**Background**

Schools and university labs teach flight control on drones that are either closed toys or too big to fly in a classroom. We need a very small indoor quadcopter with ducted rotors whose firmware learners write themselves. It will be flown by beginners, will hit walls and furniture, and will be repaired at the bench.

**Goals**

- 65 mm class, measured diagonally between rotor axes.
- 4 minutes of flight on one battery pack.
- Full thrust at least 1.5 times the flying weight.
- Hold height and position over a floor without outside aids, and notice a wall 2 m ahead.
- Blades must not touch a wall or hand met from the side.
- Learners also use the controller alone on the desk, so it must come off by hand.
- Motors and blades can be changed without soldering.

**Constraints**

- No larger than 90 x 90 x 36 mm, and no heavier than 42 g with its pack.
- It uses the one-cell, 300 mAh lithium stick pack that the handset charges: body 57 x 11 x 6.2 mm, about 8 g, 3.0 to 4.35 V, keyed BT2.0 plug on one end.
- Programming is by USB-C. Two four-pin HY2.0 sockets accept the classroom's plug-in sensors.
- Handling loads: 10 N to plug in or pull out the pack, 20 N to plug in a USB cable, 20 N from a thumb pressing on top.
- Dry indoor use only.
- 20,000 a year.
- Factory cost, with pack, no more than 35 euros.

---

**What has to be lifted**

At the 42 g limit each rotor carries 10.5 gf. I aim lower, because flight time is the hard target. The pack holds 0.3 Ah, so 4 minutes allows 0.3 / 0.067 = 4.5 A on average, or 17 W at 3.8 V. Every gram comes out of that.

The rotor diameter comes first. With the axes on a 45.8 mm square, the diagonal is 64.8 mm. A duct needs about 5 mm more than its blades, for tip gap, wall and bell mouth. Blades of 40 mm would make the aircraft 45.8 + 45 = 90.8 mm wide, over the limit. At 35 mm the lips of neighbouring ducts stand only 5.8 mm apart, which leaves, with 0.6 mm clear on each side, a 4.6 mm neck of board for everything that must reach the nose. Blades of 25 mm fit easily, but for a given thrust the ideal power rises as the diameter falls: 17 x 30.7 / 25 = 21 W, and flight drops to 3.3 minutes. I settle on 30.7 mm blades in ducts 35.7 mm across the lips. That leaves 10.1 mm between lips and an overall width of 81.5 mm.

**Motors and blades**

Brushless motors would last longer, but each needs a three-phase driver. A coreless brushed motor needs one transistor, a diode and a cut-off against blocking, and the 35 euro limit decides for brushed. I buy the 716 size: 7 x 16 mm can, 0.8 mm shaft, 17,600 rpm/V, hence 0.54 mN m/A. Four weigh 11.6 g.

I estimate that a rotor gives 10 gf at 28,000 rpm, where hover needs 37.1 / 4 = 9.3 gf. The average of 4.5 A leaves each motor at most 1.1 A and 0.6 mN m, against 0.8 rated. At full throttle, 2.23 A gives 1.2 mN m, and with 0.8 ohm in the winding the motor needs 42,000 / 17,600 + 2.23 x 0.8 = 4.2 V. That is more than a fresh pack gives with all four at full throttle: 4.35 V less 9 A x 0.07 ohm in the supply is 3.7 V. So the full 20 gf a rotor is an upper limit. Two bronze bushes 11 mm apart carry the shaft, and the blades overhang the upper one by about 3 mm. There is no gearing.

The propellers have four blades and are moulded in PA6, in two hands. Nylon is tough and runs into thin edges more readily than polycarbonate. Measured along the axis, the blades are 0.75 mm thick at the tip and 0.3 mm at the edges. Three flats in the bore grip the shaft, so a propeller pulls off by hand. Opposite rotors turn the same way, so the torque difference between the diagonals gives yaw.

**One moulding, with the pack underneath**

The frame could be a cut plate with four separate ducts, but that means joints and labour on each of 20,000 aircraft. One injection moulding carries ducts, motor sleeves, board seats and battery cradle. I choose polypropylene: it bends and recovers in a crash, and at 0.9 g/cm3 it saves a quarter of the mass of polycarbonate at the same wall. The ducts are 0.75 mm thick at the foot and open upward with draft. Two slides form the cradle's sides. Where cavity and core shut on each other along an edge, the edge leans 3 degrees.

Each motor is pressed into a sleeve with 0.1 mm of grip. Two windows in the sleeve let the leads out and save material. Four struts, 1.1 mm wide, tie the sleeve to its duct.

The pack lies nose to tail below the ducts. On top it would cover the controller and add its 6.2 mm to a 32 mm stack, over the 36 mm limit. Its underside is at 9 mm, and it slides in from the rear. The cradle's sides close to 10.8 mm at the top against a pack of 11 mm, and ramps under two cross ties press it down by 0.1 mm. There is no latch. Polypropylene creeps, so a well-used cradle must be shown to keep its pack in a crash, or get a latch.

**Boards**

The main board is a diamond between the ducts, scalloped 0.6 mm clear of their lips. It floats on four silicone grommets, 18.03 mm from the centre, because the inertial sensor must not ride on a frame that shakes at motor speed. A flanged steel spacer in each grommet stops the screw, so the rubber is squeezed by only 0.2 mm however hard the screw is driven. The two bosses above the pack are closed, which puts plastic between screw tip and pouch.

A tongue on the main board runs out to an upright nose board. That carries the battery socket at the pack's height, and a range finder that looks forward past the ducts. Two stamped brass plates, 0.2 mm thick, brace the corner: they stand one on each side of the header, soldered to the plated edges of both boards. A second range finder and an optical flow sensor look down. The flow board hangs under the cradle by two ears and an elastic band, so it comes off without tools. All boards are FR4, etched and reflowed.

The controller is its own 18 x 24 mm board with the USB-C socket, on rows of 17 and 11 pins. Soldering the processor to the main board would save two sockets, but then it couldn't leave the aircraft. A PC-ABS cover takes the thumb, and a white PET label flexes over its button.

**Current and cables**

Full throttle draws up to 9 A; four blocked motors would draw 4.35 / 0.27 = 16 A. A 10 A fuse and a cut-off sit on the nose board for shorts, and the controller stops blocked motors on the current monitor's reading. But learners write that firmware, and one blocked motor draws 4.35 / 0.87 = 5 A, which heats its winding with 20 W and passes the fuse. That need is missed: each motor drive needs a cut-off in hardware, and the model has none. Its circuit has still to be worked out, since at part throttle a blocked motor may draw no more than a running one. Before release it must pass tests on a blocked motor, with a low pack and at part throttle. Each motor has a twisted pair that leaves beside its foot and rises to a 1.25 mm plug under the main board. Six wires go to the flow board, three round each side of the pack.

**Assembly and service**

Motors go into the frame first, then flow board and band. The main board arrives with nose board and plates, flow cable, grommets and spacers fitted, and takes four screws. Then come the plugs, the controller module, the propellers and last the pack. A motor change means pulling one propeller and one plug, then pushing the can up out of its sleeve.

**Check against the brief**

- 65 mm class: met, 64.8 mm.
- Size: met, 81.5 x 81.5 x 32 mm of 90 x 90 x 36.
- Mass: met, 37.1 g of 42 with pack.
- 4 minutes: to be tested. 4.5 A uses the whole rated charge, with no reserve. If hover takes the motors' rated 1.5 A each, it is 3 minutes.
- Thrust 1.5 times weight: to be tested. My estimate gives 80 / 37.1 = 2.2 with 4.2 V at the motors; the sag in the supply brings that to about 1.9 on a fresh pack, and less as it drains: about 1.1 at 3.0 V, a miss. A cautious one gives only 7 gf at 28,000 rpm; then hover needs about 32,000 rpm and the ratio is 1.5 at best. I want this measured on a stand before the moulds are cut. The motor or blades must change if hover takes over 1.1 A each or the ratio on a fresh pack is below 1.5. They must also change for the drained pack, unless the buyer, still to be asked, needs the 1.5 only on a fresh one.
- Position hold, and a wall at 2 m: to be tested. The range finders must reach at least 2 m in classroom light.
- Blades guarded from the side: met. The ducts reach from 15.8 to 24 mm, and the blades lie between 19 and 23.1 mm. From above and below they are open to a finger. The instructions must warn learners to keep their hands off running rotors, and to pull the propellers before they try firmware at the bench.
- Controller off by hand: to be tested. No screw holds it, but the grip of its 28 pins isn't worked out. Motors and blades without soldering: met, by plugs and press fits.
- Pack (57 x 11 x 6.2 mm, BT2.0), USB-C and two HY2.0 sockets: met.
- 10 N at the pack: to be tested, and the weakest spot. The tongue sees 10 x 8.9 / 0.82 = 109 MPa beside its front mounting hole, against roughly 400 for FR4. If the eight 0.5 mm header pins alone took the pull in bending, they would see 10 x 8.4 / 0.167 = 503 MPa just under the tongue, above the yield of hard brass. Users should hold the nose board when unplugging, but beginners won't always. So the two brass plates take the pull off the pins. Beside the rear pins, where they are 3.8 mm deep, the plates see 10 x 7.5 / 0.96 = 78 MPa. From the front pins to the nose board they deepen from 4.3 to 10 mm. Counted as 5 mm over those 7.5 mm, they let the boards turn by 75 x 7.5 / (105,000 x 4.2) = 0.0013 rad against each other, which bends the shortest pin legs, 1 mm long, to 4 x 105,000 x 0.25 x 0.0013 / 1 = 137 MPa. The pins are short and stiff, so before release repeated pulls of 10 N must show that the plates spare them and that the solder holds.
- 20 N at USB: the socket's four stakes see 20 / 1.26 = 16 MPa. The push also tips the module on its pins, so its hold is to be tested.
- 20 N thumb: to be tested. In the middle it puts 5 N on each grommet, which sinks about half a millimetre, and at the side seats the board stands only 0.4 mm above the frame, as does its flow socket above a cross tie, so it may touch there until the thumb lets go. If that strains the socket's solder, the tie must be lowered. The cover's 1 mm roof needs the same test. Pressed 7 mm off centre, one grommet takes 9 N.
- Dry indoor use: met; nothing is sealed.
- Hits on walls and furniture: to be tested. The blades clear the ducts by only 0.5 mm; if they strike or a motor shifts, ducts or sleeves must be stiffened.
- 20,000 a year: met for the frame moulding, since 80 a day over 250 days leaves 6 minutes each in an 8-hour shift, and so thin a part takes about one. Hand assembly has still to be timed.
- 35 euros: not costed; a priced parts list must come before release. Brushed motors, one-transistor drives and the single frame moulding serve it; the motors' cut-offs and the brass plates at the nose add to it. The model still lacks the cut-offs.

One more open point: two header pins a pole carry up to 4.5 A each at full throttle. That is for bursts, and their heating needs measuring; if they run too hot, each pole needs more pins.

design.py (build123d, millimetres) builds the pieces and their assembly, and ends with product, the parts list, where each made piece names the folder of its shop programs. Its other words: bodies: what moves as one, the first standing still; joins: how the copies of a body hold; joints: a tree, each at 0 in the pose drawn; cables: drawn only; order: each copy with the way it comes from, and how far; show: about six seconds of the product at work; in_place: wound, tied or threaded where it sits; yearly: how many are made in a year; spec: the ratings, loads, sizes and flows of such a product; drives: what moves each axis; balances: it walks, flies, swims or balances. Part 1 of 2:

FILE: design.py
"""Stamp Fly, a 65 mm ducted quadcopter. The nose points to -y, its left side to +x."""
import math

from build123d import *


BASE = (Align.CENTER, Align.CENTER, Align.MIN)
HANG = (Align.CENTER, Align.CENTER, Align.MAX)
DRAFT = 0.75  # degrees
LEAN = math.tan(math.radians(DRAFT))
SHUT_OFF = 3  # degrees: an edge along which the mould's halves shut on each other leans this much
SHUT_LEAN = math.tan(math.radians(SHUT_OFF))
ROUTED_R, LUG_R = 0.5, 0.4  # a board's inside corners are round, and so are the lugs and tabs that lie in them

# Rotors
ARM = 22.9  # each axis lies this far from both centre planes: 64.8 across the diagonal
ROTORS = {  # side in x, side in y, hand (1 is anticlockwise from above), blade angle
    "front left": (1, -1, -1, -22), "front right": (-1, -1, 1, 10),
    "rear right": (-1, 1, -1, 3), "rear left": (1, 1, 1, -1)}
CORNERS = [(sx, sy) for sx, sy, _, _ in ROTORS.values()]

# Frame: ducts, struts and motor sleeves
WALL = 0.75  # the thinnest drafted wall that the mould fills
DUCT_R, LIP_R = 15.85, 17.85
DUCT_DRAFT = 1  # degrees, on the ducts' outside
DUCT_Z, FLARE_Z, LIP_Z, DUCT_TOP = 15.8, 20.5, 23.7, 24
STRUT_W, STRUT_TOP, STRUT_ROOT_Z, STRUT_CURVE_R, STRUT_FILLET = 1.1, 17.2, 13.1, 14.5, 0.7
LEDGE_R = 15.7
SLEEVE_R, SLEEVE_TOP = 4.3, 18.2
SLEEVE_FIT, RIB_W, RIB_ANGLE = 0.1, 0.5, 32  # the legs grip the can at the foot, and four ribs with undrafted faces above the windows
WINDOW_TOP, FOOT_W, FOOT_H, FOOT_R, FOOT_CHAMFER_Z = 12.7, 4, 2.3, 2, 0.6
LEG_W = FOOT_W + 2 * (WINDOW_TOP - FOOT_CHAMFER_Z) * SHUT_LEAN  # at the windows' top
FOOT_POCKET = (2.4, 5.4, 1.3)
# Frame: bridges, grommet seats and tail guard
MOUNT = 25.5 / math.sqrt(2)  # the 25.5 mm whoop square, turned 45 degrees
MOUNTS = [(0, -MOUNT), (MOUNT, 0), (0, MOUNT), (-MOUNT, 0)]
BRIDGE_T, BRIDGE_Z, BRIDGE_HALF = 0.75, 16.6, 7.6
SADDLE_HALF, SADDLE_TOP_HALF, SADDLE_R = 4.8, 5.4, 1.2
SEAT_Z, SEAT_T, SEAT_R, SEAT_POINT = 18.7, 0.8, 1.9, 3.5
CUP_R, CUP_TOP = 3.3, 20.1
BOSS_D, BOSS_END_D, BOSS_Z = 3.2, 2.6, 16.2
BOSS_TOP_D, BOSS_TOP, PILOT_D = 2.9, 19.7, 1.1  # a cone, which leads the grommet on
BLIND_BOSS_Z, PILOT_FLOOR = 15.8, 0.6  # the two bosses over the cell are closed
GUARD_TIP, GUARD_RUN, GUARD_LEN = 28.9, 5.5, 9.6
# Frame: battery cradle
CRADLE_HALF, CRADLE_T, BAR_W = 5.4, 1.2, 0.9  # the legs spring against the cell's sides
ENTRY_FLARE, ENTRY_L = 0.3, 2.5  # the way widens at the rear
PAD_W, PAD_LAND, PAD_GRIP = 6, 0.3, 0.1  # a ramp under each cross tie presses the cell on the floor
LUG_L, LUG_PLAY, LUG_TAPER = 2, 0.05, 8  # four lugs locate the flow board by its ears
FLOOR_Z, FLOOR_TOP, FLOOR_Y = 8, 9, (-9.4, 9.9)
RAIL_Z, RAIL_HALF, TIE_Y = 15.2, 7.5, 6.2
CRADLE_LEGS = [((-7.5, -5.1), (-8.5, -6.5)), ((3.8, 6.2), (6.8, 9))]  # y of both edges at the rail and at the floor

# Propeller
HUB_D, HUB_H, HUB_Z, HUB_EDGE = 6.4, 4.8, 19, 0.6
HUB_BORE, HUB_FIT = 1, 0.03  # three flats in the bore grip the shaft with about 20 N
PIP_D, PIP_H, VENT_D = 1.4, 0.3, 0.5  # the shaft's end stops under this pip, which keeps the hub off the motor
HUB_WALL, HUB_BOSS_D = 1, 2.6
BLADES, CAMBER = 4, 0.07
BLADE_EDGE = 0.3
BLADE = [  # radius, trailing edge (across, height), leading edge (across, height), thickness
    (2, -1.7, 0.5, 1.3, 3.6, 0.95), (4.2, -1.8, 0.5, 2.2, 3.8, 0.85), (6.4, -1.9, 0.5, 3.1, 3.8, 0.8), (8.6, -2, 0.5, 3.7, 3.7, 0.8),
    (10.8, -2.1, 0.5, 3.5, 3.3, 0.75), (13, -2.1, 0.5, 2.8, 2.8, 0.75), (15.2, -2.2, 0.5, 2.3, 2.3, 0.75)]

# Motor, size 716; heights from the underside of its end cap
CAN_D, CAN_L, CAN_T, CAP_RIM = 7, 16, 0.3, 0.3
MOTOR_TOP = CAP_RIM + CAN_L
SHAFT_D, SHAFT_OUT = 0.8, 4.9
CAP_H, CAP_FLOOR, CAP_BORE = 2.6, 0.9, 5.2
TUBE_D, TUBE_Z, NOSE_H = 2.2, 4.1, 0.1
BUSH_D, BUSH_L, BUSH_PLAY = 1.6, 1.3, 0.03
MAGNET_D, MAGNET_L = 5, 11.4
COIL_D, COIL_BORE, COIL_Z, COIL_L = 6.15, 5.25, 3, 12.2
DISC_T, COMMUTATOR_D, COMMUTATOR_Z, SEGMENTS = 0.8, 1.5, 1.3, 5
BRUSH_T, BRUSH_W, WASHER_T = 0.1, 0.6, 0.2

# Main board and its mounting
BOARD_Z, BOARD_T = 20.5, 1
BOARD_TOP = BOARD_Z + BOARD_T
DIAMOND, NECK_HALF, TAIL_TIP = 20.3, 3.9, 27.7
TONGUE_HALF, TONGUE_ROOT, TONGUE_END, EYE_R = 4.4, -20.6, -30, 2.6  # the tongue is as wide as the nose board, so that the nose plates lie on both
SWAY = 0.6  # the board is cut back by this from each duct's lip and rib, so that only the grommets touch it
GROMMET_D, GROMMET_TOP_D, GROMMET_H = 4.8, 4.4, 4.9
GROMMET_WAIST, GROMMET_SQUEEZE, GROMMET_PLAY = 2.9, 0.2, 0.15  # the board's holes pass the grommet's skirt, but not a screw's head
HEAD_Z = SEAT_Z + GROMMET_H - GROMMET_SQUEEZE
SPACER_D, SPACER_BORE, SPACER_FLANGE = 1.8, 1.5, (2.9, 0.2)  # the screw clamps this eyelet's flange on the boss, and leaves the grommet soft
SCREW_D, SCREW_PITCH, SCREW_L = 1.4, 0.45, 6.5
HEAD_D, HEAD_H, KEY = 3, 1.6, 1.5
BUZZER, BUZZER_Y = (5, 5, 2), 11.8

# Connectors
SQUARE_PIN, CONTACT_FIT = 0.5, 0.02
GROVE_X, GROVE_PITCH, GROVE_HOLE, GROVE, GROVE_OFFSET = 11.9, 2, 0.8, (4.9, 10, 8), 0.3  # Grove HY2.0, four pins
GROVE_PINS = [GROVE_PITCH * (k - 1.5) for k in range(4)]
PICO_AT, PICO_PITCH, PICO_HOLE, PICO = (11.1, 6.5), 1.25, 0.5, (4.3, 3.3, 4.2)  # 1.25 mm wire-to-board, two pins
PICO_PLUG = (3.2, 2.2, 4.2)
PICO_FLOOR, PICO_KEY = 1, 1.2
PICO_SPOTS = {name: (sx * PICO_AT[0], sy * PICO_AT[1], 45 + 90 * k) for k, (name, (sx, sy, _, _)) in enumerate(ROTORS.items())}
SH_PITCH, SH, SH_PLUG, SH_OUT = 1, (8, 4.3, 2.9), (7, 3, 1.9), 2  # JST SH, six pins, side entry
SH_PINS = [SH_PITCH * (k - 2.5) for k in range(6)]
MAIN_SH_Y, FLOW_SH_Y = 7.4, 7.9
NOSE_PITCH, NOSE_HOLE, NOSE_ROW_Y, NOSE_SPACER_H, NOSE_FOOT = 2, 0.8, -27.2, 4.3, 1.8  # 2 x 4 header at 2.0
NOSE_PINS = [NOSE_PITCH * (k - 1.5) for k in range(4)]
BT_PITCH, BT_PIN, BT_HOLE, BT, BT_PLUG = 2, 1, 1.2, (5.8, 3.8, 7.6), (4.8, 2.8, 5.4)  # BT2.0 battery connector
BT_LEAD_IN = 0.3  # on the socket's mouth and on the plug
BT_POLES = (-BT_PITCH / 2, BT_PITCH / 2)
BT_SLEEVE_D, BT_SLEEVE_L = 1.5, 7.5
ROW_PITCH, ROW_X, ROW_HOLE, ROW_PIN = 1.27, 7.62, 0.65, 0.4  # module rows at 1.27, 15.24 apart
ROW_W, ROW_SOCKET_H, ROW_SPACER = 1.9, 4.3, 1
LONG_ROW, SHORT_ROW = 17, 11
ROW_END = (LONG_ROW - 1) * ROW_PITCH / 2  # both rows end here at the rear

# Nose board; its origin is the middle of its header
NOSE_Y, NOSE_Z = -34.7, BOARD_Z - NOSE_PITCH
NOSE_W, NOSE_UP, NOSE_DOWN, NOSE_CHAMFER = 8.8, 11.2, 10.3, 2.2
NOSE_NOTCH, NOSE_NOTCH_Y = (0.3, 2.3), -2.2  # where it is broken out of its panel
NOSE_PLATE_T = 0.2  # two plates on the boards' edges take the cell's push and pull off the header's pins
NOSE_PLATE = [(-0.9, -10), (0.7, -10), (6.7, -4.5), (12.7, -3), (12.7, 0), (-0.9, 0)]  # y from the nose board's rear face, z from the main board's top

# Flow board
FLOW_T, FLOW_HALF, FLOW_Y, FLOW_CHAMFER = 0.8, 6, (-8.9, 10.6), 0.6
FLOW_Z = FLOOR_Z - FLOW_T
EAR_Y, EAR_NECK, EAR_W, EAR_ROOT, EAR_TIP = 0.8, 4.6, 6, 7.7, 8.9
EAR_HOLE, EAR_HOLE_X = 1.3, 7.3
SENSOR_Y, SENSOR_W, SENSOR_H, LENS_D, LENS_H = 0.5, 6, 2, 3.9, 0.9
BAND_W, BAND_T = 1, 0.5

# Controller module
MODULE_W, MODULE_L, MODULE_T, MODULE_R, MODULE_Y = 18, 24, 0.8, 1.2, -0.3
MODULE_Z = BOARD_TOP + ROW_SOCKET_H + ROW_SPACER
MODULE_TOP = MODULE_Z + MODULE_T
MODULE_FRONT, MODULE_REAR = MODULE_Y - MODULE_L / 2, MODULE_Y + MODULE_L / 2
COVER_H, COVER_T, FLUTE_W, FLUTE_DEPTH = 4.35, 1, 1.1, 1.4
FLUTE_FOOT_W, FLUTE_FOOT_H = 1.5, 1.6
COVER_TAB, COVER_TAB_X = (1.7, 0.7, 0.6), 6.3  # two tabs lie in notches of the board's front edge
REAR_GROOVE, REAR_GROOVES = (0.8, 0.4), [(6, 0), (-5.8, 2.6)]  # width and depth; x and lower end of each
COVER_SCREW, COVER_BOSS_D, COVER_HOLE, COVER_PILOT = (-6.8, -5.9), 2.9, 1.6, 1.1
COVER_SCREW_D, COVER_SCREW_PITCH, COVER_SCREW_L, COVER_HEAD = 1.4, 0.45, 4, (2.5, 0.8)
COVER_RIBS, COVER_RIB, COVER_RAIL = (-1.8, 0.8, 5.4), (1.1, 1.5), 1.6  # three ribs, and a rail behind each row of flutes, bear the thumb that plugs the module in
COVER_PEG, COVER_PEG_D = (6.1, 9), 1
BUTTON_AT, BUTTON_H, LAMP_AT = (-2.3, -5.9), 1.6, (-4.9, 3.5)
LEAF_L, LEAF_W, LEAF_SLOT, LEAF_GAP = 8.5, 2.4, 0.8, 0.1  # the leaf that works the button through the label
LEAF_WINDOW = 6  # the label spans this freely round the leaf's tip, and a fingertip dips in
USB, USB_MOUTH, USB_Y = (8.94, 7.3, 3.16), (8.34, 2.56), 13.8  # USB Type-C receptacle, to the pattern of HRO TYPE-C-31-M-12
BAY_W, BAY_DEPTH = USB[0] + 0.2, COVER_T + 0.1  # the socket's bay in the cover's rear wall
USB_LIFT, USB_ROOF = 0.1, 0.92  # its shell stands off the board, and the cover is thinned to clear it
USB_STAKE_X, USB_SLOT_W, USB_STAKES = 4.32, 0.6, [(2.6, 1.2), (6.78, 1.7)]  # plated slots: from the mouth, and length
USB_PEGS, USB_PEG_D, USB_PEG_HOLE = [(side * 2.89, -6.25) for side in (1, -1)], 0.5, 0.65
USB_TAB = (10.8, 0.7)  # the board runs on under the socket, so that the front slots are closed
ANTENNA, ANTENNA_Y, ANTENNA_T = (10, 2.6, 2.8), -9.7, 0.2
LABEL, LABEL_R, LABEL_Y = (16.8, 23, 0.05), 1.2, -0.6

# Cell
CELL, CELL_HEAD = (11, 50, 6.2), (11, 7, 6.2)
CELL_HEAD_T, CELL_TAB_X, CELL_LEAD_D = 0.8, 2.5, 0.9
CELL_Z = FLOOR_TOP + CELL[2] / 2
CELL_Y = NOSE_Y + BT[2]  # the face of its head

# Leads
WIRE_D, TWIST = 0.7, 5.5
LEAD_WAYS = {  # the middle of each twisted pair, between the motor's foot and its plug
    "front left": [(18.4, -20.3, 2), (15, -19.7, 4.2), (10.8, -17.6, 7.5), (9, -14.3, 10.8), (9.7, -10, 12.8)],
    "front right": [(-20.4, -18.2, 2.4), (-19.4, -15.6, 5.5), (-18, -12.8, 9), (-15.8, -9.5, 12), (-13.4, -7.6, 13)],
    "rear right": [(-18.6, 20.1, 2.2), (-16.6, 18.8, 5.2), (-14.9, 16, 8.8), (-13.8, 12.2, 12), (-12.6, 8.9, 13)],
    "rear left": [(18.4, 21, 2), (15.6, 20.1, 4.8), (13.1, 16, 9.2), (12.3, 12, 13.4), (11.4, 8.8, 13.7)]}
FLOW_LOOPS = [(15.6, 10.4, 14.6), (14.8, 11.2, 13), (14, 11.8, 11.6)]  # rearmost y, widest x and the y there


def row_pins(count):
    """Where the pins of a module row lie along y, from the front."""
    return [ROW_END - ROW_PITCH * k for k in reversed(range(count))]


def pico_pins(name):
    """The plus and the minus pin of a motor's socket."""
    x, y, angle = PICO_SPOTS[name]
    return [(x + s * PICO_PITCH / 2 * math.cos(math.radians(angle)), y + s * PICO_PITCH / 2 * math.sin(math.radians(angle))) for s in (-1, 1)]


def rotor_places():
    """The four rotor axes on the floor, each with its x pointing outward along the diagonal."""
    return [Location((sx * ARM, sy * ARM, 0), math.degrees(math.atan2(sy, sx))) for sx, sy in CORNERS]


# ---------------------------------------------------------------- frame

def duct_section(inside):
    """Half section of a duct with its bell mouth; with inside=False, all that its outer wall encloses."""
    rise = (FLARE_Z - DUCT_Z) * LEAN
    outer_lean = math.tan(math.radians(DUCT_DRAFT))
    foot, knee, lip = (DUCT_R + WALL, DUCT_Z), (DUCT_R + WALL + (FLARE_Z - DUCT_Z) * outer_lean, FLARE_Z), (LIP_R, LIP_Z)
    mouth = (LIP_R - 1.2 * WALL, LIP_Z)
    with BuildSketch(Plane.XZ) as section:
        with BuildLine():
            if inside:
                Polyline((0, LIP_Z), (0, DUCT_Z), (DUCT_R, DUCT_Z), (DUCT_R + rise, FLARE_Z))
                TangentArc((DUCT_R + rise, FLARE_Z), mouth, tangent=(LEAN, 1))
                Line(mouth, (0, LIP_Z))
            else:
                Polyline(mouth, (0, LIP_Z), (0, DUCT_Z), foot, knee)
                TangentArc(knee, lip, tangent=(outer_lean, 1))
                ThreePointArc(lip, ((lip[0] + mouth[0]) / 2, DUCT_TOP), mouth)
        make_face()
    return section.sketch


def motor_seat():
    """The room that the motor takes out of a sleeve: a drafted bore that grips the can at the bottom, four ribs that grip it at the top, and a pocket in the foot."""
    grip = (CAN_D - SLEEVE_FIT) / 2
    high = grip + (SLEEVE_TOP - FOOT_H) * LEAN
    with BuildPart() as seat:
        with Locations((0, 0, FOOT_H)):
            Cone(grip, high, SLEEVE_TOP - FOOT_H, align=BASE)
        with BuildPart(mode=Mode.PRIVATE) as rib:
            with BuildSketch(Plane.XZ):
                Polygon((grip, WINDOW_TOP), (SLEEVE_R, WINDOW_TOP), (SLEEVE_R, SLEEVE_TOP), (high, SLEEVE_TOP), (grip, SLEEVE_TOP - 1), align=None)
            extrude(amount=RIB_W, both=True)
            with BuildSketch(Plane.YZ):  # its flanks have draft
                half, flare = RIB_W / 2, (SLEEVE_TOP - WINDOW_TOP) / 2 * LEAN
                Polygon((-half - flare, WINDOW_TOP), (half + flare, WINDOW_TOP), (half - flare, SLEEVE_TOP), (flare - half, SLEEVE_TOP), align=None)
            extrude(amount=SLEEVE_R, mode=Mode.INTERSECT)
        with Locations(*[Rotation(0, 0, half + angle) for half in (0, 180) for angle in (-RIB_ANGLE, RIB_ANGLE)]):
            add(rib.part, mode=Mode.SUBTRACT)
        with BuildSketch(Plane.XY.offset(FOOT_H)):
            RectangleRounded(*FOOT_POCKET[:2], 0.6)
        extrude(amount=-FOOT_POCKET[2], taper=3)
    return seat.part


def sleeve_windows():
    """The two windows of a sleeve; their edges lean, so that the legs widen upward."""
    with BuildPart() as windows:
        with BuildSketch(Plane.XZ):
            Polygon((FOOT_W / 2 - 0.5, -0.1), (CAN_D, -0.1), (CAN_D, WINDOW_TOP), (LEG_W / 2, WINDOW_TOP), (FOOT_W / 2, FOOT_CHAMFER_Z), align=None)
            mirror(about=Plane.YZ)
        extrude(amount=CAN_D, both=True)
    return windows.part


def motor_mount():
    """Four struts and the sleeve that they carry; two windows leave two legs, which close as a foot."""
    with BuildPart() as spider:
        with BuildSketch(Plane.XZ):
            with BuildLine():
                root, rim = SLEEVE_R - 0.3, DUCT_R + WALL / 2
                Polyline((root, STRUT_ROOT_Z), (root, SLEEVE_TOP - 0.3), (STRUT_CURVE_R, STRUT_TOP), (rim, STRUT_TOP), (rim, DUCT_Z), (STRUT_CURVE_R, DUCT_Z))
                TangentArc((STRUT_CURVE_R, DUCT_Z), (root, STRUT_ROOT_Z), tangent=(-1, 0))
            make_face()
        revolve(axis=Axis.Z)
        with BuildSketch(Plane.XY.offset(DUCT_Z)) as openings:
            Circle(LEDGE_R)
            Rectangle(2 * LIP_R, STRUT_W, mode=Mode.SUBTRACT)
            Rectangle(STRUT_W, 2 * LIP_R, mode=Mode.SUBTRACT)
            fillet([v for v in openings.vertices() if math.hypot(v.X, v.Y) > SLEEVE_R], STRUT_FILLET)
        for way in (1, -1):
            extrude(openings.sketch, amount=way * 3, taper=-1, mode=Mode.SUBTRACT)
    with BuildPart() as sleeve:
        with BuildSketch(Plane.XZ) as side:
            Polygon((0, 0), (SLEEVE_R - DUCT_Z * LEAN, 0), (SLEEVE_R, DUCT_Z), (SLEEVE_R - (SLEEVE_TOP - DUCT_Z) * LEAN, SLEEVE_TOP), (0, SLEEVE_TOP), align=None)
            fillet(side.vertices().group_by(Axis.Y)[0].sort_by(Axis.X)[-1], FOOT_R)
        revolve(axis=Axis.Z)
        add(sleeve_windows(), mode=Mode.SUBTRACT)
        add(spider.part)
        add(motor_seat(), mode=Mode.SUBTRACT)
    return sleeve.part


def saddle(floor, half=SADDLE_HALF, top_half=SADDLE_TOP_HALF):
    """The rounded notch in a bridge, in which the main board lies."""
    with BuildSketch(Plane.XZ) as notch:
        Polygon((-half, floor), (half, floor), (top_half, LIP_Z), (-top_half, LIP_Z), align=None)
        fillet(notch.vertices().group_by(Axis.Y)[0], SADDLE_R)
    return notch.sketch


def web_section():
    """Section of a bridge or guard: it thickens upward, for draft."""
    top = BRIDGE_T / 2 + (LIP_Z - BRIDGE_Z) * LEAN
    with BuildSketch(Plane.YZ) as section:
        Polygon((-BRIDGE_T / 2, BRIDGE_Z), (BRIDGE_T / 2, BRIDGE_Z), (top, LIP_Z), (-top, LIP_Z), align=None)
    return section.sketch


def bridge(cupped):
    """The web between two ducts, along x, with its grommet seat and screw boss; at the sides a cup guards the grommet from +y."""
    with BuildPart() as web:
        extrude(web_section(), amount=BRIDGE_HALF, both=True)
        extrude(saddle(CUP_TOP if cupped else SEAT_Z), amount=1, both=True, mode=Mode.SUBTRACT)
        if cupped:
            with BuildSketch(Plane.XY.offset(CUP_TOP)):
                Circle(CUP_R)
                split(bisect_by=Plane.XZ, keep=Keep.BOTTOM)
            extrude(amount=SEAT_Z - SEAT_T - CUP_TOP)
            with Locations((0, 0, SEAT_Z)):
                Cone(CUP_R - WALL - 0.1, CUP_R - WALL + 0.1, GROMMET_H, align=BASE, mode=Mode.SUBTRACT)
        with BuildSketch(Plane.XY.offset(SEAT_Z)) as seat:
            if cupped:
                Circle(SEAT_R)
            else:
                Polygon((-SEAT_POINT, -0.2), (0, -SEAT_R - 0.3), (SEAT_POINT, -0.2), (SEAT_POINT, 0.2), (0, SEAT_R + 0.3), (-SEAT_POINT, 0.2), align=None)
                fillet([v for v in seat.vertices() if abs(v.X) < 0.1], SEAT_R)
        extrude(amount=-SEAT_T)
        end, floor = (BOSS_Z, BOSS_Z) if cupped else (BLIND_BOSS_Z, BLIND_BOSS_Z + PILOT_FLOOR)
        with Locations((0, 0, end)):
            Cone(BOSS_END_D / 2, BOSS_D / 2, SEAT_Z - SEAT_T - end, align=BASE)
        with Locations((0, 0, BOSS_TOP)):
            Cone(BOSS_D / 2, BOSS_TOP_D / 2, BOSS_TOP - SEAT_Z, align=HANG)
            Cone(PILOT_D / 2 - (BOSS_TOP - floor) * LEAN, PILOT_D / 2, BOSS_TOP - floor, align=HANG, mode=Mode.SUBTRACT)
            Cone(PILOT_D / 2 - 0.1, SCREW_D / 2, 0.3, align=HANG, mode=Mode.SUBTRACT)
    return web.part


def bridge_places():
    """Each bridge with its +y pointing outward, and whether it has a cup."""
    return [(Location((x, y, 0), math.degrees(math.atan2(y, x)) - 90), y == 0) for x, y in MOUNTS]


def guard_places():
    """The two bars of the V behind the tail, each with its x running from the tip to a duct."""
    return [Location((0, GUARD_TIP, 0), angle) for angle in (-45, -135)]


def guard_saddle():
    return saddle(SEAT_Z, GUARD_RUN + 0.7, GUARD_RUN + 1.1)


def tail_guard():
    with BuildPart() as guard:
        with BuildPart(mode=Mode.PRIVATE) as bar:
            extrude(web_section().moved(Location((-BRIDGE_T / 2, 0, 0))), amount=GUARD_LEN, dir=(1, 0, 0))
            extrude(guard_saddle(), amount=1, both=True, mode=Mode.SUBTRACT)
        with Locations(*guard_places()):
            add(bar.part)
    return guard.part


def cradle_room():
    """The cell's way through the cradle: it widens downward, for draft, and at the rear, to lead the cell in."""
    with BuildPart() as room:
        for y, flare in ((-ARM, 0), (FLOOR_Y[1] - ENTRY_L, 0), (FLOOR_Y[1], ENTRY_FLARE), (ARM, ENTRY_FLARE)):
            high = CRADLE_HALF + flare
            low = high + (DUCT_Z - FLOOR_Z) * LEAN
            with BuildSketch(Plane.XZ.offset(-y)):
                Polygon((-low, FLOOR_Z), (low, FLOOR_Z), (high, DUCT_Z), (-high, DUCT_Z), align=None)
        loft(ruled=True)
    return room.part


def arm_section():
    """Section of a cradle's arm, and of the rib in which it rises: that widens toward the duct's lip."""
    half, flare = STRUT_W / 2, (LIP_Z - STRUT_TOP) * SHUT_LEAN
    with BuildSketch(Plane.YZ) as section:
        Polygon((-half, DUCT_Z), (half, DUCT_Z), (half, STRUT_TOP), (half + flare, LIP_Z), (-half - flare, LIP_Z), (-half, STRUT_TOP), align=None)
    return section.sketch


def ear_corners(sketch):
    """A sketch's four vertices nearest the corners in which the flow board's ears meet its sides."""
    return [sketch.vertices().sort_by_distance((sx * FLOW_HALF, EAR_Y + sy * EAR_NECK / 2, 0))[0] for sx, sy in CORNERS]


def cradle():
    """An open floor on four slanted legs, hung from two rails, which four arms tie to the ducts."""
    outer = CRADLE_HALF + CRADLE_T
    with BuildPart() as cage:
        with BuildSketch(Plane.YZ):
            with Locations((sum(FLOOR_Y) / 2, FLOOR_Z)):
                Rectangle(FLOOR_Y[1] - FLOOR_Y[0], FLOOR_TOP - FLOOR_Z, align=(Align.CENTER, Align.MIN))
            with Locations((0, RAIL_Z)):
                Rectangle(2 * RAIL_HALF, STRUT_TOP - RAIL_Z, align=(Align.CENTER, Align.MIN))
            for top, bottom in CRADLE_LEGS:
                Polygon((bottom[0], FLOOR_TOP), (bottom[1], FLOOR_TOP), (top[1], RAIL_Z), (top[0], RAIL_Z), align=None)
        extrude(amount=outer, both=True)
        add(cradle_room(), mode=Mode.SUBTRACT)
        with Locations((0, 0, DUCT_Z)):
            Box(2 * CRADLE_HALF, 2 * ARM, 2, align=BASE, mode=Mode.SUBTRACT)
            with Locations((0, TIE_Y), (0, -TIE_Y)):  # cross ties over the cell
                Box(2 * outer, STRUT_W, STRUT_TOP - DUCT_Z, align=BASE)
        with BuildSketch(Plane.YZ), Locations((TIE_Y, 0), (-TIE_Y, 0)):
            front, low = -STRUT_W / 2, FLOOR_TOP + CELL[2] - PAD_GRIP
            Polygon((front, DUCT_Z), (front + 0.1, low), (front + 0.1 + PAD_LAND, low), (-front, DUCT_Z), align=None)
        extrude(amount=PAD_W / 2, both=True)
        with Locations((0, FLOOR_Y[0] + BAR_W / 2, FLOOR_Z), (0, FLOOR_Y[1] - BAR_W / 2, FLOOR_Z)):
            Box(2 * outer, BAR_W, FLOOR_TOP - FLOOR_Z, align=BASE)
        with BuildSketch(Plane.XY.offset(FLOOR_Z)) as lugs:
            with Locations((0, EAR_Y)), GridLocations(outer + FLOW_HALF + LUG_PLAY, EAR_NECK + 2 * LUG_PLAY + LUG_L, 2, 2):
                Rectangle(outer - FLOW_HALF - LUG_PLAY, LUG_L)
            fillet(ear_corners(lugs), LUG_R)
        extrude(amount=-FLOW_T, taper=LUG_TAPER)
        with BuildPart(mode=Mode.PRIVATE) as arm:
            reach = (ARM - TIE_Y) * math.sqrt(2)
            with BuildSketch(Plane.XZ):  # it rises as a rib under the duct's lip
                Polygon((-reach, DUCT_Z), (-DUCT_R, DUCT_Z), (-DUCT_R, LIP_Z), (-LIP_R - 0.03, LIP_Z), (-LIP_R - 0.12, STRUT_TOP), (-reach, STRUT_TOP), align=None)
            extrude(amount=STRUT_W, both=True)
            extrude(arm_section(), amount=-reach, mode=Mode.INTERSECT)
        with Locations(*rotor_places()):
            add(arm.part)
    return cage.part


def make_frame():
    with BuildPart() as shell:
        revolve(duct_section(False), axis=Axis.Z)
    with BuildPart() as bore:
        revolve(duct_section(True), axis=Axis.Z)
    mount, webs = motor_mount(), {cupped: bridge(cupped) for cupped in (False, True)}
    guard, cage = tail_guard(), cradle()
    with BuildPart() as frame:
        with Locations(*rotor_places()):
            add(shell.part)
        for place, cupped in bridge_places():
            with Locations(place):
                add(webs[cupped])
        add(guard)
        add(cage)
        with Locations(*rotor_places()):
            add(bore.part, mode=Mode.SUBTRACT)
            add(mount)
    return frame.part


# ---------------------------------------------------------------- propellers, grommet

def camber_line(row, hand, side=0):
    """Points along a blade section, from the trailing to the leading edge: its middle (side 0), back (1) or face (-1)."""
    radius, v0, z0, v1, z1, thickness = row
    points = []
    for t in (0, 0.2, 0.4, 0.6, 0.8, 1):
        bulge = 4 * t * (1 - t)
        half = (BLADE_EDGE + (thickness - BLADE_EDGE) * math.sqrt(bulge)) / 2
        points.append((radius, hand * (v0 + (v1 - v0) * t), z0 + (z1 - z0) * t + CAMBER * (v1 - v0) * bulge + side * half))
    return points


def propeller(hand):
    sections = []
    for row in BLADE:
        back, face = camber_line(row, hand, 1), camber_line(row, hand, -1)
        with BuildLine() as outline:
            Spline(*back)
            Line(back[-1], face[-1])
            Spline(*reversed(face))
            Line(face[0], back[0])
        sections.append(Face(outline.wire()))
    with BuildPart() as blade:
        loft(sections)
    with BuildPart() as prop:
        Cylinder(HUB_D / 2, HUB_H, align=BASE)
        fillet(prop.edges().sort_by(Axis.Z)[-1], HUB_EDGE)
        with PolarLocations(0, BLADES):
            add(blade.part)
        with BuildSketch():  # the hub is cored out from below
            Circle(HUB_D / 2 - HUB_WALL + 0.2)
            Circle(HUB_BOSS_D / 2, mode=Mode.SUBTRACT)
        extrude(amount=HUB_H - HUB_WALL, taper=1, mode=Mode.SUBTRACT)
        with Locations((0, 0, HUB_H)):
            Cone(PIP_D / 2, PIP_D / 2 - 0.1, PIP_H, align=BASE)
        with BuildSketch():
            Circle(HUB_BORE / 2)
            RegularPolygon((SHAFT_D - HUB_FIT) / 2, 3, major_radius=False, mode=Mode.INTERSECT)
        extrude(amount=FOOT_H + MOTOR_TOP + SHAFT_OUT - HUB_Z, mode=Mode.SUBTRACT)
        Hole(VENT_D / 2)
        Cone(SHAFT_D / 2 + 0.2, (SHAFT_D - HUB_FIT) / 2, 0.3, align=BASE, mode=Mode.SUBTRACT)
    return prop.part


def make_propeller_ccw():
    return propeller(1)


def make_propeller_cw():
    return propeller(-1)


def make_grommet():
    """Its hollow skirt is folded and tucked through the board from above."""
    waist, socket, bore = BOARD_Z - SEAT_Z, BOSS_TOP + SPACER_FLANGE[1] - SEAT_Z, SPACER_D / 2
    with BuildPart() as grommet:
        with BuildSketch(Plane.XZ) as section:
            Polygon((bore, 0), (GROMMET_D / 2, 0), (GROMMET_D / 2, waist + BOARD_T), (GROMMET_TOP_D / 2, GROMMET_H), (bore, GROMMET_H), align=None)
            fillet([v for v in section.vertices() if v.X > bore + 0.1 and not 0.1 < v.Y < GROMMET_H - 0.1], 0.4)
            with Locations((GROMMET_WAIST / 2, waist)):
                Rectangle(GROMMET_D, BOARD_T, align=Align.MIN, mode=Mode.SUBTRACT)
        revolve(axis=Axis.Z)
        Cone((BOSS_D + GROMMET_PLAY) / 2, (BOSS_TOP_D + GROMMET_PLAY) / 2, socket, align=BASE, mode=Mode.SUBTRACT)  # it is centred by the boss
        with Locations((0, 0, socket)):
            Cone(bore + 0.2, bore, 0.3, align=BASE, mode=Mode.SUBTRACT)  # lead-in for the spacer
    return grommet.part


# ---------------------------------------------------------------- bare boards

def main_outline():
    step = TONGUE_HALF - NECK_HALF
    half = [(0, TAIL_TIP), (NECK_HALF, TAIL_TIP - NECK_HALF), (NECK_HALF, DIAMOND - NECK_HALF), (MOUNT, DIAMOND - MOUNT), (MOUNT, MOUNT - DIAMOND),
            (NECK_HALF, NECK_HALF - DIAMOND), (NECK_HALF, TONGUE_ROOT + step), (TONGUE_HALF, TONGUE_ROOT), (TONGUE_HALF, TONGUE_END)]
    with BuildSketch() as outline:
        Polygon(*reversed(half), *[(-x, y) for x, y in half[1:]], align=None)
        fillet([v for v in outline.vertices() if abs(v.X) < MOUNT - 1], 0.6)
        with Locations(*rotor_places()):
            Circle(LIP_R + SWAY, mode=Mode.SUBTRACT)
        with Locations(MOUNTS[1], MOUNTS[3]):
            Circle(EYE_R)
        with Locations(*MOUNTS):
            Circle(GROMMET_WAIST / 2, mode=Mode.SUBTRACT)
    return outline.sketch


def make_main_board():
    with BuildPart() as board:
        extrude(main_outline(), amount=BOARD_T, dir=(0, 0, 1))
        with Locations(*[(side * GROVE_X, y) for side in (1, -1) for y in GROVE_PINS]):
            Hole(GROVE_HOLE / 2)
        with Locations(*[pin for name in ROTORS for pin in pico_pins(name)]):
            Hole(PICO_HOLE / 2)
        with Locations(*[(x, NOSE_ROW_Y + row * NOSE_PITCH) for row in (0, 1) for x in NOSE_PINS]):
            Hole(NOSE_HOLE / 2)
    return board.part


def nose_outline():
    with BuildSketch() as outline:
        with Locations((0, -NOSE_DOWN)):
            Rectangle(NOSE_W, NOSE_DOWN + NOSE_UP - NOSE_W / 2, align=(Align.CENTER, Align.MIN))
        chamfer(outline.vertices().group_by(Axis.Y)[0], NOSE_CHAMFER)
        with Locations((0, NOSE_UP - NOSE_W / 2)):
            Circle(NOSE_W / 2)
        with Locations((0, NOSE_NOTCH_Y)), GridLocations(NOSE_W + 1 - 2 * NOSE_NOTCH[0], 0, 2, 1):
            SlotOverall(NOSE_NOTCH[1], 1, rotation=90, mode=Mode.SUBTRACT)
    return outline.sketch


def make_nose_board():
    with BuildPart() as board:
        extrude(nose_outline(), amount=BOARD_T)
        with Locations((0, CELL_Z - NOSE_Z)), GridLocations(BT_PITCH, 0, 2, 1):
            Hole(BT_HOLE / 2)
    return board.part


def make_nose_plate():
    """It lies on the edges of the tongue and the nose board, and reaches past the header's pins on both."""
    with BuildPart() as plate:
        with BuildSketch(Plane.YZ) as side:
            Polygon(*NOSE_PLATE, align=None)
            fillet(side.vertices(), 0.3)
        extrude(amount=NOSE_PLATE_T / 2, both=True)
    return plate.part


def flow_outline():
    with BuildSketch() as outline:
        with Locations((0, sum(FLOW_Y) / 2)):
            Rectangle(2 * FLOW_HALF, FLOW_Y[1] - FLOW_Y[0])
        chamfer(outline.vertices(), FLOW_CHAMFER)
        with Locations((0, EAR_Y)):
            Rectangle(2 * EAR_ROOT, EAR_NECK)
        fillet(ear_corners(outline), ROUTED_R)
        for side in (1, -1):  # the head of each ear keeps the band on
            low, high = EAR_Y - EAR_W / 2, EAR_Y + EAR_W / 2
            with BuildLine():
                Polyline((side * (EAR_ROOT + 0.4), low), (side * EAR_ROOT, low), (side * EAR_ROOT, high), (side * (EAR_ROOT + 0.4), high))
                ThreePointArc((side * (EAR_ROOT + 0.4), high), (side * EAR_TIP, EAR_Y), (side * (EAR_ROOT + 0.4), low))
            make_face()
        with Locations((EAR_HOLE_X, EAR_Y), (-EAR_HOLE_X, EAR_Y)):
            Circle(EAR_HOLE / 2, mode=Mode.SUBTRACT)
    return outline.sketch


def make_flow_board():
    with BuildPart() as board:
        extrude(flow_outline(), amount=FLOW_T, dir=(0, 0, 1))
    return board.part


def module_outline():
    with BuildSketch() as outline:
        with Locations((0, MODULE_Y)):
            RectangleRounded(MODULE_W, MODULE_L, MODULE_R)
        with Locations((0, MODULE_REAR)):
            RectangleRounded(USB_TAB[0], 2 * USB_TAB[1], 0.3)
        with Locations((0, MODULE_FRONT)), GridLocations(2 * COVER_TAB_X, 0, 2, 1):
            RectangleRounded(COVER_TAB[0] + 0.2, 2 * COVER_TAB[1] + 0.2, ROUTED_R, mode=Mode.SUBTRACT)
        with Locations(COVER_SCREW):
            Circle(COVER_HOLE / 2, mode=Mode.SUBTRACT)
        with Locations(COVER_PEG):
            Circle(COVER_PEG_D / 2 + 0.05, mode=Mode.SUBTRACT)
    return outline.sketch


def make_controller_board():
    with BuildPart() as board:
        extrude(module_outline(), amount=MODULE_T)
        with Locations(*[(ROW_X, y) for y in row_pins(LONG_ROW)], *[(-ROW_X, y) for y in row_pins(SHORT_ROW)]):
            Hole(ROW_HOLE / 2)
        with BuildSketch(), Locations((0, USB_Y)):
            with Locations(*USB_PEGS):
                Circle(USB_PEG_HOLE / 2)
            for back, length in USB_STAKES:
                with Locations((USB_STAKE_X, -back), (-USB_STAKE_X, -back)):
                    SlotOverall(length, USB_SLOT_W, rotation=90)
        extrude(amount=MODULE_T, mode=Mode.SUBTRACT)
    return board.part


# ---------------------------------------------------------------- module cover and label

def cover_room():
    with BuildPart() as room:
        with BuildSketch():
            with Locations((0, MODULE_Y)):
                RectangleRounded(MODULE_W - 2 * COVER_T, MODULE_L - 2 * COVER_T, 0.5)
        extrude(amount=COVER_H - COVER_T, taper=DRAFT)
        fillet(room.edges().group_by(Axis.Z)[-1], 0.3)
        with BuildSketch(), Locations((0, MODULE_REAR - COVER_T)):  # the roof stands clear of the USB shell
            Rectangle(USB[0] - 0.6, MODULE_REAR - COVER_T - USB_Y + USB[1] + 0.3, align=(Align.CENTER, Align.MAX))
        extrude(amount=COVER_H - USB_ROOF, taper=DRAFT)
    return room.part


def flute_places():
    """Beside every second pin."""
    return [(side * MODULE_W / 2, y - 0.5) for side, count in ((1, LONG_ROW), (-1, SHORT_ROW)) for y in row_pins(count)[::2]]


def cover_notches():
    """The flutes, the bay of the USB socket, and the grooves beside it."""
    with BuildPart() as notches:
        with BuildSketch():
            with Locations(*flute_places()):
                SlotOverall(2 * FLUTE_DEPTH, FLUTE_W)
            with Locations((0, MODULE_REAR)):
                Rectangle(BAY_W, 2 * BAY_DEPTH)
        extrude(amount=COVER_H, taper=-DRAFT)
        for x, low in REAR_GROOVES:
            with BuildSketch(Plane.XY.offset(low)), Locations((x, MODULE_REAR)):
                Rectangle(REAR_GROOVE[0], 2 * REAR_GROOVE[1])
            extrude(amount=COVER_H - low, taper=-DRAFT)
    return notches.part


def flute_feet():
    """Each flute widens at the board, round the soldered pins."""
    with BuildPart() as feet:
        with BuildSketch(), Locations(*flute_places()):
            Rectangle(2 * FLUTE_DEPTH + 0.4, FLUTE_FOOT_W)
        extrude(amount=FLUTE_FOOT_H, taper=SHUT_OFF)
    return feet.part


def make_module_cover():
    roof = COVER_H - COVER_T
    with BuildPart() as cover:
        with BuildSketch():
            with Locations((0, MODULE_Y)):
                RectangleRounded(MODULE_W, MODULE_L, MODULE_R)
        extrude(amount=COVER_H, taper=DRAFT)
        fillet(cover.edges().group_by(Axis.Z)[-1], 0.4)
        add(cover_room(), mode=Mode.SUBTRACT)
        with BuildSketch(Plane.XY.offset(roof)):
            with Locations(*[(0, y) for y in COVER_RIBS]):
                Rectangle(MODULE_W - 2 * COVER_T, COVER_RIB[0])
            rear = MODULE_REAR - COVER_T + 0.1
            for side, front in ((1, MODULE_FRONT + COVER_T - 0.1), (-1, COVER_SCREW[1])):
                with Locations((side * (MODULE_W - 2 * COVER_T - COVER_RAIL + 0.2) / 2, rear)):
                    Rectangle(COVER_RAIL, rear - front, align=(Align.CENTER, Align.MAX))
        extrude(amount=-COVER_RIB[1], taper=1)
        with BuildSketch(Plane.XY.offset(roof)):  # screw boss and the post of the peg
            with Locations(COVER_SCREW):
                Circle(COVER_BOSS_D / 2)
            with Locations(COVER_PEG):
                Circle(COVER_PEG_D / 2 + 0.35)
        extrude(amount=-roof, taper=1)
        with Locations(COVER_PEG):
            Cylinder(COVER_PEG_D / 2, MODULE_T, align=HANG)
        chamfer(cover.edges().sort_by(Axis.Z)[0], 0.2)
        with Locations(COVER_SCREW):
            Cylinder(COVER_PILOT / 2, COVER_SCREW_L - MODULE_T + 0.5, align=BASE, mode=Mode.SUBTRACT)
        with BuildSketch() as tabs:
            with Locations((0, MODULE_FRONT + COVER_TAB[1] / 2)), GridLocations(2 * COVER_TAB_X, 0, 2, 1):
                Rectangle(*COVER_TAB[:2])
            fillet(tabs.vertices().group_by(Axis.Y)[-1], LUG_R)
        extrude(amount=-COVER_TAB[2])
        add(cover_notches(), mode=Mode.SUBTRACT)
        add(flute_feet(), mode=Mode.SUBTRACT)
        with BuildSketch(Plane.XY.offset(roof)):  # the slot round the leaf, and a window over the lamp
            with Locations(BUTTON_AT):
                Circle(LEAF_WINDOW / 2)
                Rectangle(LEAF_L, LEAF_W + 2 * LEAF_SLOT, align=(Align.MIN, Align.CENTER))
                Circle(LEAF_W / 2, mode=Mode.SUBTRACT)
                Rectangle(LEAF_L, LEAF_W, align=(Align.MIN, Align.CENTER), mode=Mode.SUBTRACT)
                with Locations((LEAF_L, 0)), GridLocations(0, LEAF_W + LEAF_SLOT, 1, 2):
                    Circle(LEAF_SLOT / 2)
            with Locations(LAMP_AT):
                Circle(0.9)
        extrude(amount=COVER_T, mode=Mode.SUBTRACT)
        with Locations((*BUTTON_AT, roof)):
            Cylinder(0.6, roof - BUTTON_H - LEAF_GAP, align=HANG)
    return cover.part


def make_label():
    with BuildPart() as label:
        with BuildSketch():
            RectangleRounded(*LABEL[:2], LABEL_R)
        extrude(amount=LABEL[2])
    return label.part


# ---------------------------------------------------------------- the motor's parts (bought as one unit)

def ring(outer, inner, z, length):
    with BuildPart() as part:
        with BuildSketch(Plane.XY.offset(z)):
            Circle(outer / 2)
            Circle(inner / 2, mode=Mode.SUBTRACT)
        extrude(amount=length)
    return part.part


def make_motor_can():
    with BuildPart() as can:
        with Locations((0, 0, CAP_RIM)):
            Cylinder(CAN_D / 2, CAN_L, align=BASE)
            fillet(can.edges().sort_by(Axis.Z)[-1], 0.4)
            Cylinder(CAN_D / 2 - CAN_T, CAN_L - CAN_T, align=BASE, mode=Mode.SUBTRACT)
        Hole(TUBE_D / 2)
    return can.part


def make_motor_cap():
    with BuildPart() as cap:
        Cylinder(CAN_D / 2 - 0.05, CAP_RIM, align=BASE)
        Cylinder(CAN_D / 2 - CAN_T, CAP_H, align=BASE)
        with Locations((0, 0, CAP_H)):
            Hole(CAP_BORE / 2, CAP_H - CAP_FLOOR)
    return cap.part


def make_motor_brushes():
    """Two leaves, each on a post in the end cap, lie on opposite sides of the commutator."""
    with BuildPart() as brushes:
        with PolarLocations((COMMUTATOR_D + BRUSH_T) / 2, 2):
            with Locations((0, -0.7, (COMMUTATOR_Z + CAP_H) / 2)):
                Box(BRUSH_T, 2.6, BRUSH_W)
            with Locations((0.1, -1.9, CAP_FLOOR)):
                Box(0.3, 0.5, CAP_H - CAP_FLOOR - 0.2, align=BASE)
    return brushes.part


def make_motor_tube():
    return ring(TUBE_D, BUSH_D, TUBE_Z, MOTOR_TOP + NOSE_H - TUBE_Z)


def make_motor_bush():
    return ring(BUSH_D, SHAFT_D + BUSH_PLAY, 0, BUSH_L)


def make_motor_magnet():
    return ring(MAGNET_D, TUBE_D, TUBE_Z + 0.1, MAGNET_L)


def make_motor_winding():
    return ring(COIL_D, COIL_BORE, COIL_Z, COIL_L)


def make_motor_hub():
    return ring(COIL_BORE, SHAFT_D, COIL_Z, DISC_T)


def make_motor_washer():
    return ring(BUSH_D, SHAFT_D, COIL_Z + DISC_T, WASHER_T)


def make_motor_commutator():
    with BuildPart() as commutator:
        add(ring(COMMUTATOR_D, SHAFT_D, COMMUTATOR_Z, COIL_Z - COMMUTATOR_Z))
        with PolarLocations(COMMUTATOR_D / 2, SEGMENTS, 18):
            Box(0.3, 0.08, 2 * COIL_Z, mode=Mode.SUBTRACT)
    return commutator.part


def make_motor_shaft():
    with BuildPart() as shaft:
        with Locations((0, 0, CAP_FLOOR)):
            Cylinder(SHAFT_D / 2, MOTOR_TOP + SHAFT_OUT - CAP_FLOOR, align=BASE)
        chamfer(shaft.edges().filter_by(GeomType.CIRCLE), 0.1)
    return shaft.part


# ---------------------------------------------------------------- connectors (bought); each stands on its board at z = 0

def make_grove_socket():
    with BuildPart() as socket:
        with Locations((GROVE_OFFSET, 0)):
            Box(*GROVE, align=BASE)
            fillet(socket.edges().filter_by(Axis.Z), 0.3)
            with Locations((0, 0, 2)):
                Box(GROVE[0] - 1.3, GROVE[1] - 1.3, GROVE[2], align=BASE, mode=Mode.SUBTRACT)
            with Locations((GROVE[0] / 2, 0, 3.5)):  # the latch's window
                Box(2, 6, GROVE[2], align=BASE, mode=Mode.SUBTRACT)
            with Locations((GROVE[0] / 2 - 0.4, 0, GROVE[2] - 1.2)):  # the bar that the latch catches under
                Box(0.5, 6, 2.1, align=HANG)
        with Locations(*[(0, y) for y in GROVE_PINS]):
            Box(SQUARE_PIN - CONTACT_FIT, SQUARE_PIN, 5, mode=Mode.SUBTRACT)
    return socket.part

def make_grove_pin():
    with BuildPart() as pin:
        with Locations((0, 0, -BOARD_T - 0.8)):
            Box(SQUARE_PIN, SQUARE_PIN, GROVE[2] + 0.3, align=BASE)
        chamfer(pin.edges().group_by(Axis.Z)[-1], 0.15)
    return pin.part


def make_motor_socket():
    with BuildPart() as socket:
        Box(*PICO, align=BASE)
        with Locations((0, 0, PICO_FLOOR)):
            Box(PICO_PLUG[0], PICO_PLUG[1] - CONTACT_FIT, PICO_PLUG[2], align=BASE, mode=Mode.SUBTRACT)
            Box(PICO_KEY + 0.2, PICO[1], PICO[2], align=(Align.CENTER, Align.MIN, Align.MIN), mode=Mode.SUBTRACT)
        with GridLocations(PICO_PITCH, 0, 2, 1), Locations((0, 0, -BOARD_T - 0.5)):
            Cylinder(PICO_HOLE / 2 - 0.05, BOARD_T + PICO[2], align=BASE)
    return socket.part


def make_motor_plug():
    with BuildPart() as plug:
        with Locations((0, 0, PICO_FLOOR)):
            Box(*PICO_PLUG, align=BASE)
            Box(PICO_KEY, PICO[1] / 2 - 0.1, PICO_PLUG[2], align=(Align.CENTER, Align.MIN, Align.MIN))  # the key, so that it goes in one way only
        with Locations((0, 0, PICO_FLOOR + PICO_PLUG[2])):  # grip
            Box(PICO[0], PICO_PLUG[1] + 0.4, 0.7, align=HANG)
        with GridLocations(PICO_PITCH, 0, 2, 1):
            Hole(PICO_HOLE / 2 - 0.05)
            with Locations((0, 0, PICO_FLOOR + PICO_PLUG[2])):
                Box(0.9, 1.3, 2, mode=Mode.SUBTRACT)
    return plug.part


def make_flow_socket():
    """Its mouth faces +y."""
    with BuildPart() as socket:
        Box(*SH, align=BASE)
        with Locations((0, (SH[1] - SH_PLUG[1]) / 2, SH[2] / 2)):
            Box(*SH_PLUG[:2], SH_PLUG[2] - CONTACT_FIT, mode=Mode.SUBTRACT)
        with Locations(*[(x, -SH[1] / 2 - 0.4) for x in SH_PINS]):
            Box(0.25, 0.8, 0.2, align=BASE)
        with Locations((0, SH[1] / 2 - 0.9)), GridLocations(SH[0], 0, 2, 1):
            Box(0.6, 1.4, 0.2, align=BASE)
    return socket.part


def make_flow_plug():
    with BuildPart() as plug:
        with Locations((0, (SH[1] - SH_PLUG[1] + SH_OUT) / 2, SH[2] / 2)):
            Box(SH_PLUG[0], SH_PLUG[1] + SH_OUT, SH_PLUG[2])
        with Locations((0, SH[1] / 2 + SH_OUT - 0.6, SH[2] / 2 + 0.2)):
            Box(SH[0] + 1, 1.2, SH_PLUG[2] + 0.4)
        with Locations(*[(x, SH[1] / 2 + SH_OUT, SH[2] / 2) for x in SH_PINS]):
            Box(0.75, 3, 1, mode=Mode.SUBTRACT)
        with Locations(*[(x, SH[1] / 2 + 0.3, (SH[2] + SH_PLUG[2]) / 2) for x in SH_PINS]):
            Box(0.5, 1, 0.4, mode=Mode.SUBTRACT)
    return plug.part


HEADER_FACE = NOSE_Y + NOSE_SPACER_H - NOSE_ROW_Y  # from the first row of holes to the face that meets the spacer


def make_nose_header():
    """It hangs under the tongue, with its origin on the first row of holes."""
    with BuildPart() as header:
        with Locations((0, HEADER_FACE + NOSE_PITCH / 2)):
            Box(4 * NOSE_PITCH, NOSE_PITCH, 2 * NOSE_PITCH, align=HANG)
        with BuildSketch(Plane.XZ), Locations((0, -NOSE_PITCH)), GridLocations(NOSE_PITCH, NOSE_PITCH, 4, 2):
            Rectangle(SQUARE_PIN - CONTACT_FIT, SQUARE_PIN)
        extrude(amount=-HEADER_FACE, mode=Mode.SUBTRACT)
    return header.part


def nose_pin(row):
    """Its leg goes up through the tongue, and its foot lies on the nose board, both soldered. The nose plates bear the push and pull of the cell's plug."""
    y, z, foot = row * NOSE_PITCH, -(row + 0.5) * NOSE_PITCH, NOSE_Y - NOSE_ROW_Y + SQUARE_PIN / 2
    with BuildPart() as pin:
        with BuildSketch(Plane.YZ):
            with BuildLine():
                FilletPolyline((foot, z + (1 - 2 * row) * NOSE_FOOT), (foot, z), (y, z), (y, BOARD_T + 0.6), radius=SQUARE_PIN)
            trace(line_width=SQUARE_PIN)
        extrude(amount=SQUARE_PIN / 2, both=True)
        chamfer(pin.edges().group_by(Axis.Z)[-1], 0.15)
    return pin.part


def make_nose_pin_short():
    return nose_pin(0)


def make_nose_pin_long():
    return nose_pin(1)


def make_nose_spacer():
    """The header's second insulator. It bears on the nose board, and the pins' feet leave it through slots."""
    with BuildPart() as spacer:
        with BuildSketch():
            Rectangle(4 * NOSE_PITCH + 0.4, 2 * NOSE_PITCH)
            with GridLocations(NOSE_PITCH, NOSE_PITCH, 4, 2):
                Rectangle(SQUARE_PIN - CONTACT_FIT, SQUARE_PIN, mode=Mode.SUBTRACT)
        extrude(amount=NOSE_SPACER_H)
        with GridLocations(NOSE_PITCH, 2 * NOSE_PITCH, 4, 2):
            Box(2.4 * SQUARE_PIN, NOSE_PITCH + 2 * SQUARE_PIN, 1.5 * SQUARE_PIN, align=BASE, mode=Mode.SUBTRACT)
    return spacer.part


def bt_outline(width, height):
    """The keyed outline of a BT2.0 connector: round at the minus pole, square at the plus pole."""
    with BuildSketch() as outline:
        SlotOverall(width, height)
        Rectangle(width / 2, height, align=(Align.MIN, Align.CENTER))
    return outline.sketch


def make_battery_connector():
    with BuildPart() as housing:
        extrude(bt_outline(*BT[:2]), amount=BT[2])
        extrude(bt_outline(BT_PLUG[0] + 0.1, BT_PLUG[1] + 0.1).moved(Location((0, 0, BT[2]))), amount=-BT_PLUG[2], mode=Mode.SUBTRACT)
        chamfer(housing.faces().sort_by(Axis.Z)[-1].inner_wires()[0].edges(), BT_LEAD_IN)
        with GridLocations(BT_PITCH, 0, 2, 1):
            Hole((BT_PIN - CONTACT_FIT) / 2)
    return housing.part


def make_battery_pin():
    with BuildPart() as pin:
        with Locations((0, 0, -BOARD_T - 0.6)):
            Cylinder(BT_PIN / 2, BT[2] + 0.6, align=BASE)
        chamfer(pin.edges().filter_by(GeomType.CIRCLE), 0.25)
    return pin.part


def row_socket(count):
    ys = row_pins(count)
    with BuildPart() as socket:
        with Locations((0, (ys[0] + ys[-1]) / 2)):
            Box(ROW_W, count * ROW_PITCH + 0.3, ROW_SOCKET_H, align=BASE)
        with Locations(*[(0, y, 1) for y in ys]):
            Box(ROW_PIN - CONTACT_FIT, ROW_PIN, ROW_SOCKET_H, align=BASE, mode=Mode.SUBTRACT)
    return socket.part


def row_header(count):
    """It hangs under the controller board."""
    ys = row_pins(count)
    with BuildPart() as header:
        with Locations((0, (ys[0] + ys[-1]) / 2)):
            Box(ROW_W + 0.2, count * ROW_PITCH, ROW_SPACER, align=HANG)
        with Locations(*[(0, y, MODULE_T + 0.6) for y in ys]):
            Box(ROW_PIN, ROW_PIN, MODULE_T + ROW_SPACER + 3.6, align=HANG)
    return header.part


def make_long_socket():
    return row_socket(LONG_ROW)


def make_short_socket():
    return row_socket(SHORT_ROW)


def make_long_header():
    return row_header(LONG_ROW)


def make_short_header():
    return row_header(SHORT_ROW)


def make_usb_socket():
    """Its mouth lies at y = 0 and faces +y. Four stakes stand on their shoulders, and are soldered through the board."""
    middle, sheet = USB_LIFT + USB[2] / 2, USB[0] - 2 * USB_STAKE_X
    with BuildPart() as shell:
        with BuildSketch(Plane.XZ), Locations((0, middle)):
            RectangleRounded(USB[0], USB[2], 1.4)
        extrude(amount=USB[1])
        for back, length in USB_STAKES:
            with Locations((USB_STAKE_X, -back), (-USB_STAKE_X, -back)):
                Box(sheet, length + 0.4, middle, align=BASE)
                Box(sheet, length - 0.4, MODULE_T + 0.1, align=HANG)
        with BuildSketch(Plane.XZ), Locations((0, middle)):
            RectangleRounded(*USB_MOUTH, 1.1)
        extrude(amount=USB[1] - 0.3, mode=Mode.SUBTRACT)
        with Locations(*USB_PEGS):
            Cylinder(USB_PEG_D / 2, middle, align=BASE, mode=Mode.SUBTRACT)
        with BuildSketch(Plane.XY.offset(USB_LIFT + USB[2])):  # two sprung tongues
            with Locations((0, -2.2)), GridLocations(4, 0, 2, 1):
                Rectangle(1.7, 2.6)
                with Locations((0, 0.2)):
                    Rectangle(0.9, 2.2, mode=Mode.SUBTRACT)
        extrude(amount=-0.5, mode=Mode.SUBTRACT)
    return shell.part


def make_usb_insert():
    middle = USB_LIFT + USB[2] / 2
    with BuildPart() as insert:
        with BuildSketch(Plane.XZ.offset(USB[1] - 0.3)), Locations((0, middle)):
            RectangleRounded(*USB_MOUTH, 1.1)
        extrude(amount=-0.8)
        with Locations((0, 0.3 - USB[1], middle)):
            Box(6.7, 5.3, 0.7, align=(Align.CENTER, Align.MIN, Align.CENTER))
        with Locations(*[(x, y, USB_LIFT + 0.4) for x, y in USB_PEGS]):
            Cylinder(USB_PEG_D / 2, USB_LIFT + 0.3 + MODULE_T, align=HANG)
    return insert.part


# ---------------------------------------------------------------- other bought parts

def make_antenna():
    with BuildPart() as antenna:
        Box(*ANTENNA, align=BASE)
        Box(ANTENNA[0] - 2 * ANTENNA_T, ANTENNA[1], ANTENNA[2] - ANTENNA_T, align=BASE, mode=Mode.SUBTRACT)
        with Locations((-1.5, 0.6), (1.5, -0.6)):
            Box(0.6, ANTENNA[1], 2 * ANTENNA[2] + 1, mode=Mode.SUBTRACT)
    return antenna.part


def make_buzzer():
    with BuildPart() as buzzer:
        Box(*BUZZER, align=BASE)
        chamfer(buzzer.edges().filter_by(Axis.Z), 0.5)
        with Locations((0, 1.2, BUZZER[2])):
            Hole(0.4, 1)
    return buzzer.part


def make_flow_sensor():
    with BuildPart() as sensor:
        Box(SENSOR_W, SENSOR_W, SENSOR_H, align=BASE)
        chamfer(sensor.edges().filter_by(Axis.Z), 0.2)
        with Locations((-2, -2.6, SENSOR_H)):
            Hole(0.6, 0.3)
    return sensor.part


def make_flow_lens():
    with BuildPart() as lens:
        with BuildSketch():
            Circle(LENS_D / 2)
            with PolarLocations(LENS_D / 2 + 0.2, 2, 135):
                Circle(0.5)
        extrude(amount=LENS_H)
        with Locations((0, 0, LENS_H)):
            Cone(0.6, 1.4, LENS_H - 0.2, align=HANG, mode=Mode.SUBTRACT)
    return lens.part


def make_band():
    """As stretched: under each ear of the flow board, and in two strands over the cradle's rails."""
    inner, low, high = CRADLE_HALF + CRADLE_T, FLOW_Z - BAND_T, STRUT_TOP + BAND_T
    with BuildPart() as band:
        with BuildSketch(Plane.YZ) as loop:
            with Locations((EAR_Y, low)):
                Rectangle(EAR_NECK + 2 * BAND_T, high - low, align=(Align.CENTER, Align.MIN))
            fillet(loop.vertices().group_by(Axis.Y)[0], BAND_T + 0.2)
            with Locations((EAR_Y, FLOW_Z)):
                Rectangle(EAR_NECK, high, align=(Align.CENTER, Align.MIN), mode=Mode.SUBTRACT)
        extrude(amount=inner + BAND_W, both=True)
        with BuildSketch(Plane.XZ) as arch:  # the way over the rails
            Rectangle(2 * (inner + BAND_W), high, align=(Align.CENTER, Align.MIN))
            fillet(arch.vertices().group_by(Axis.Y)[-1], BAND_W)
            Rectangle(2 * inner, STRUT_TOP, align=(Align.CENTER, Align.MIN), mode=Mode.SUBTRACT)
        extrude(amount=ARM, both=True, mode=Mode.INTERSECT)
    return band.part


def make_cell():
    """The face of its head lies at y = 0, and it runs to +y."""
    with BuildPart() as cell:
        with Locations((0, CELL_HEAD[1], 0)):
            Box(*CELL, align=(Align.CENTER, Align.MIN, Align.CENTER))
        fillet(cell.edges().filter_by(Axis.Y) + cell.edges().group_by(Axis.Y)[-1], 1)
    return cell.part
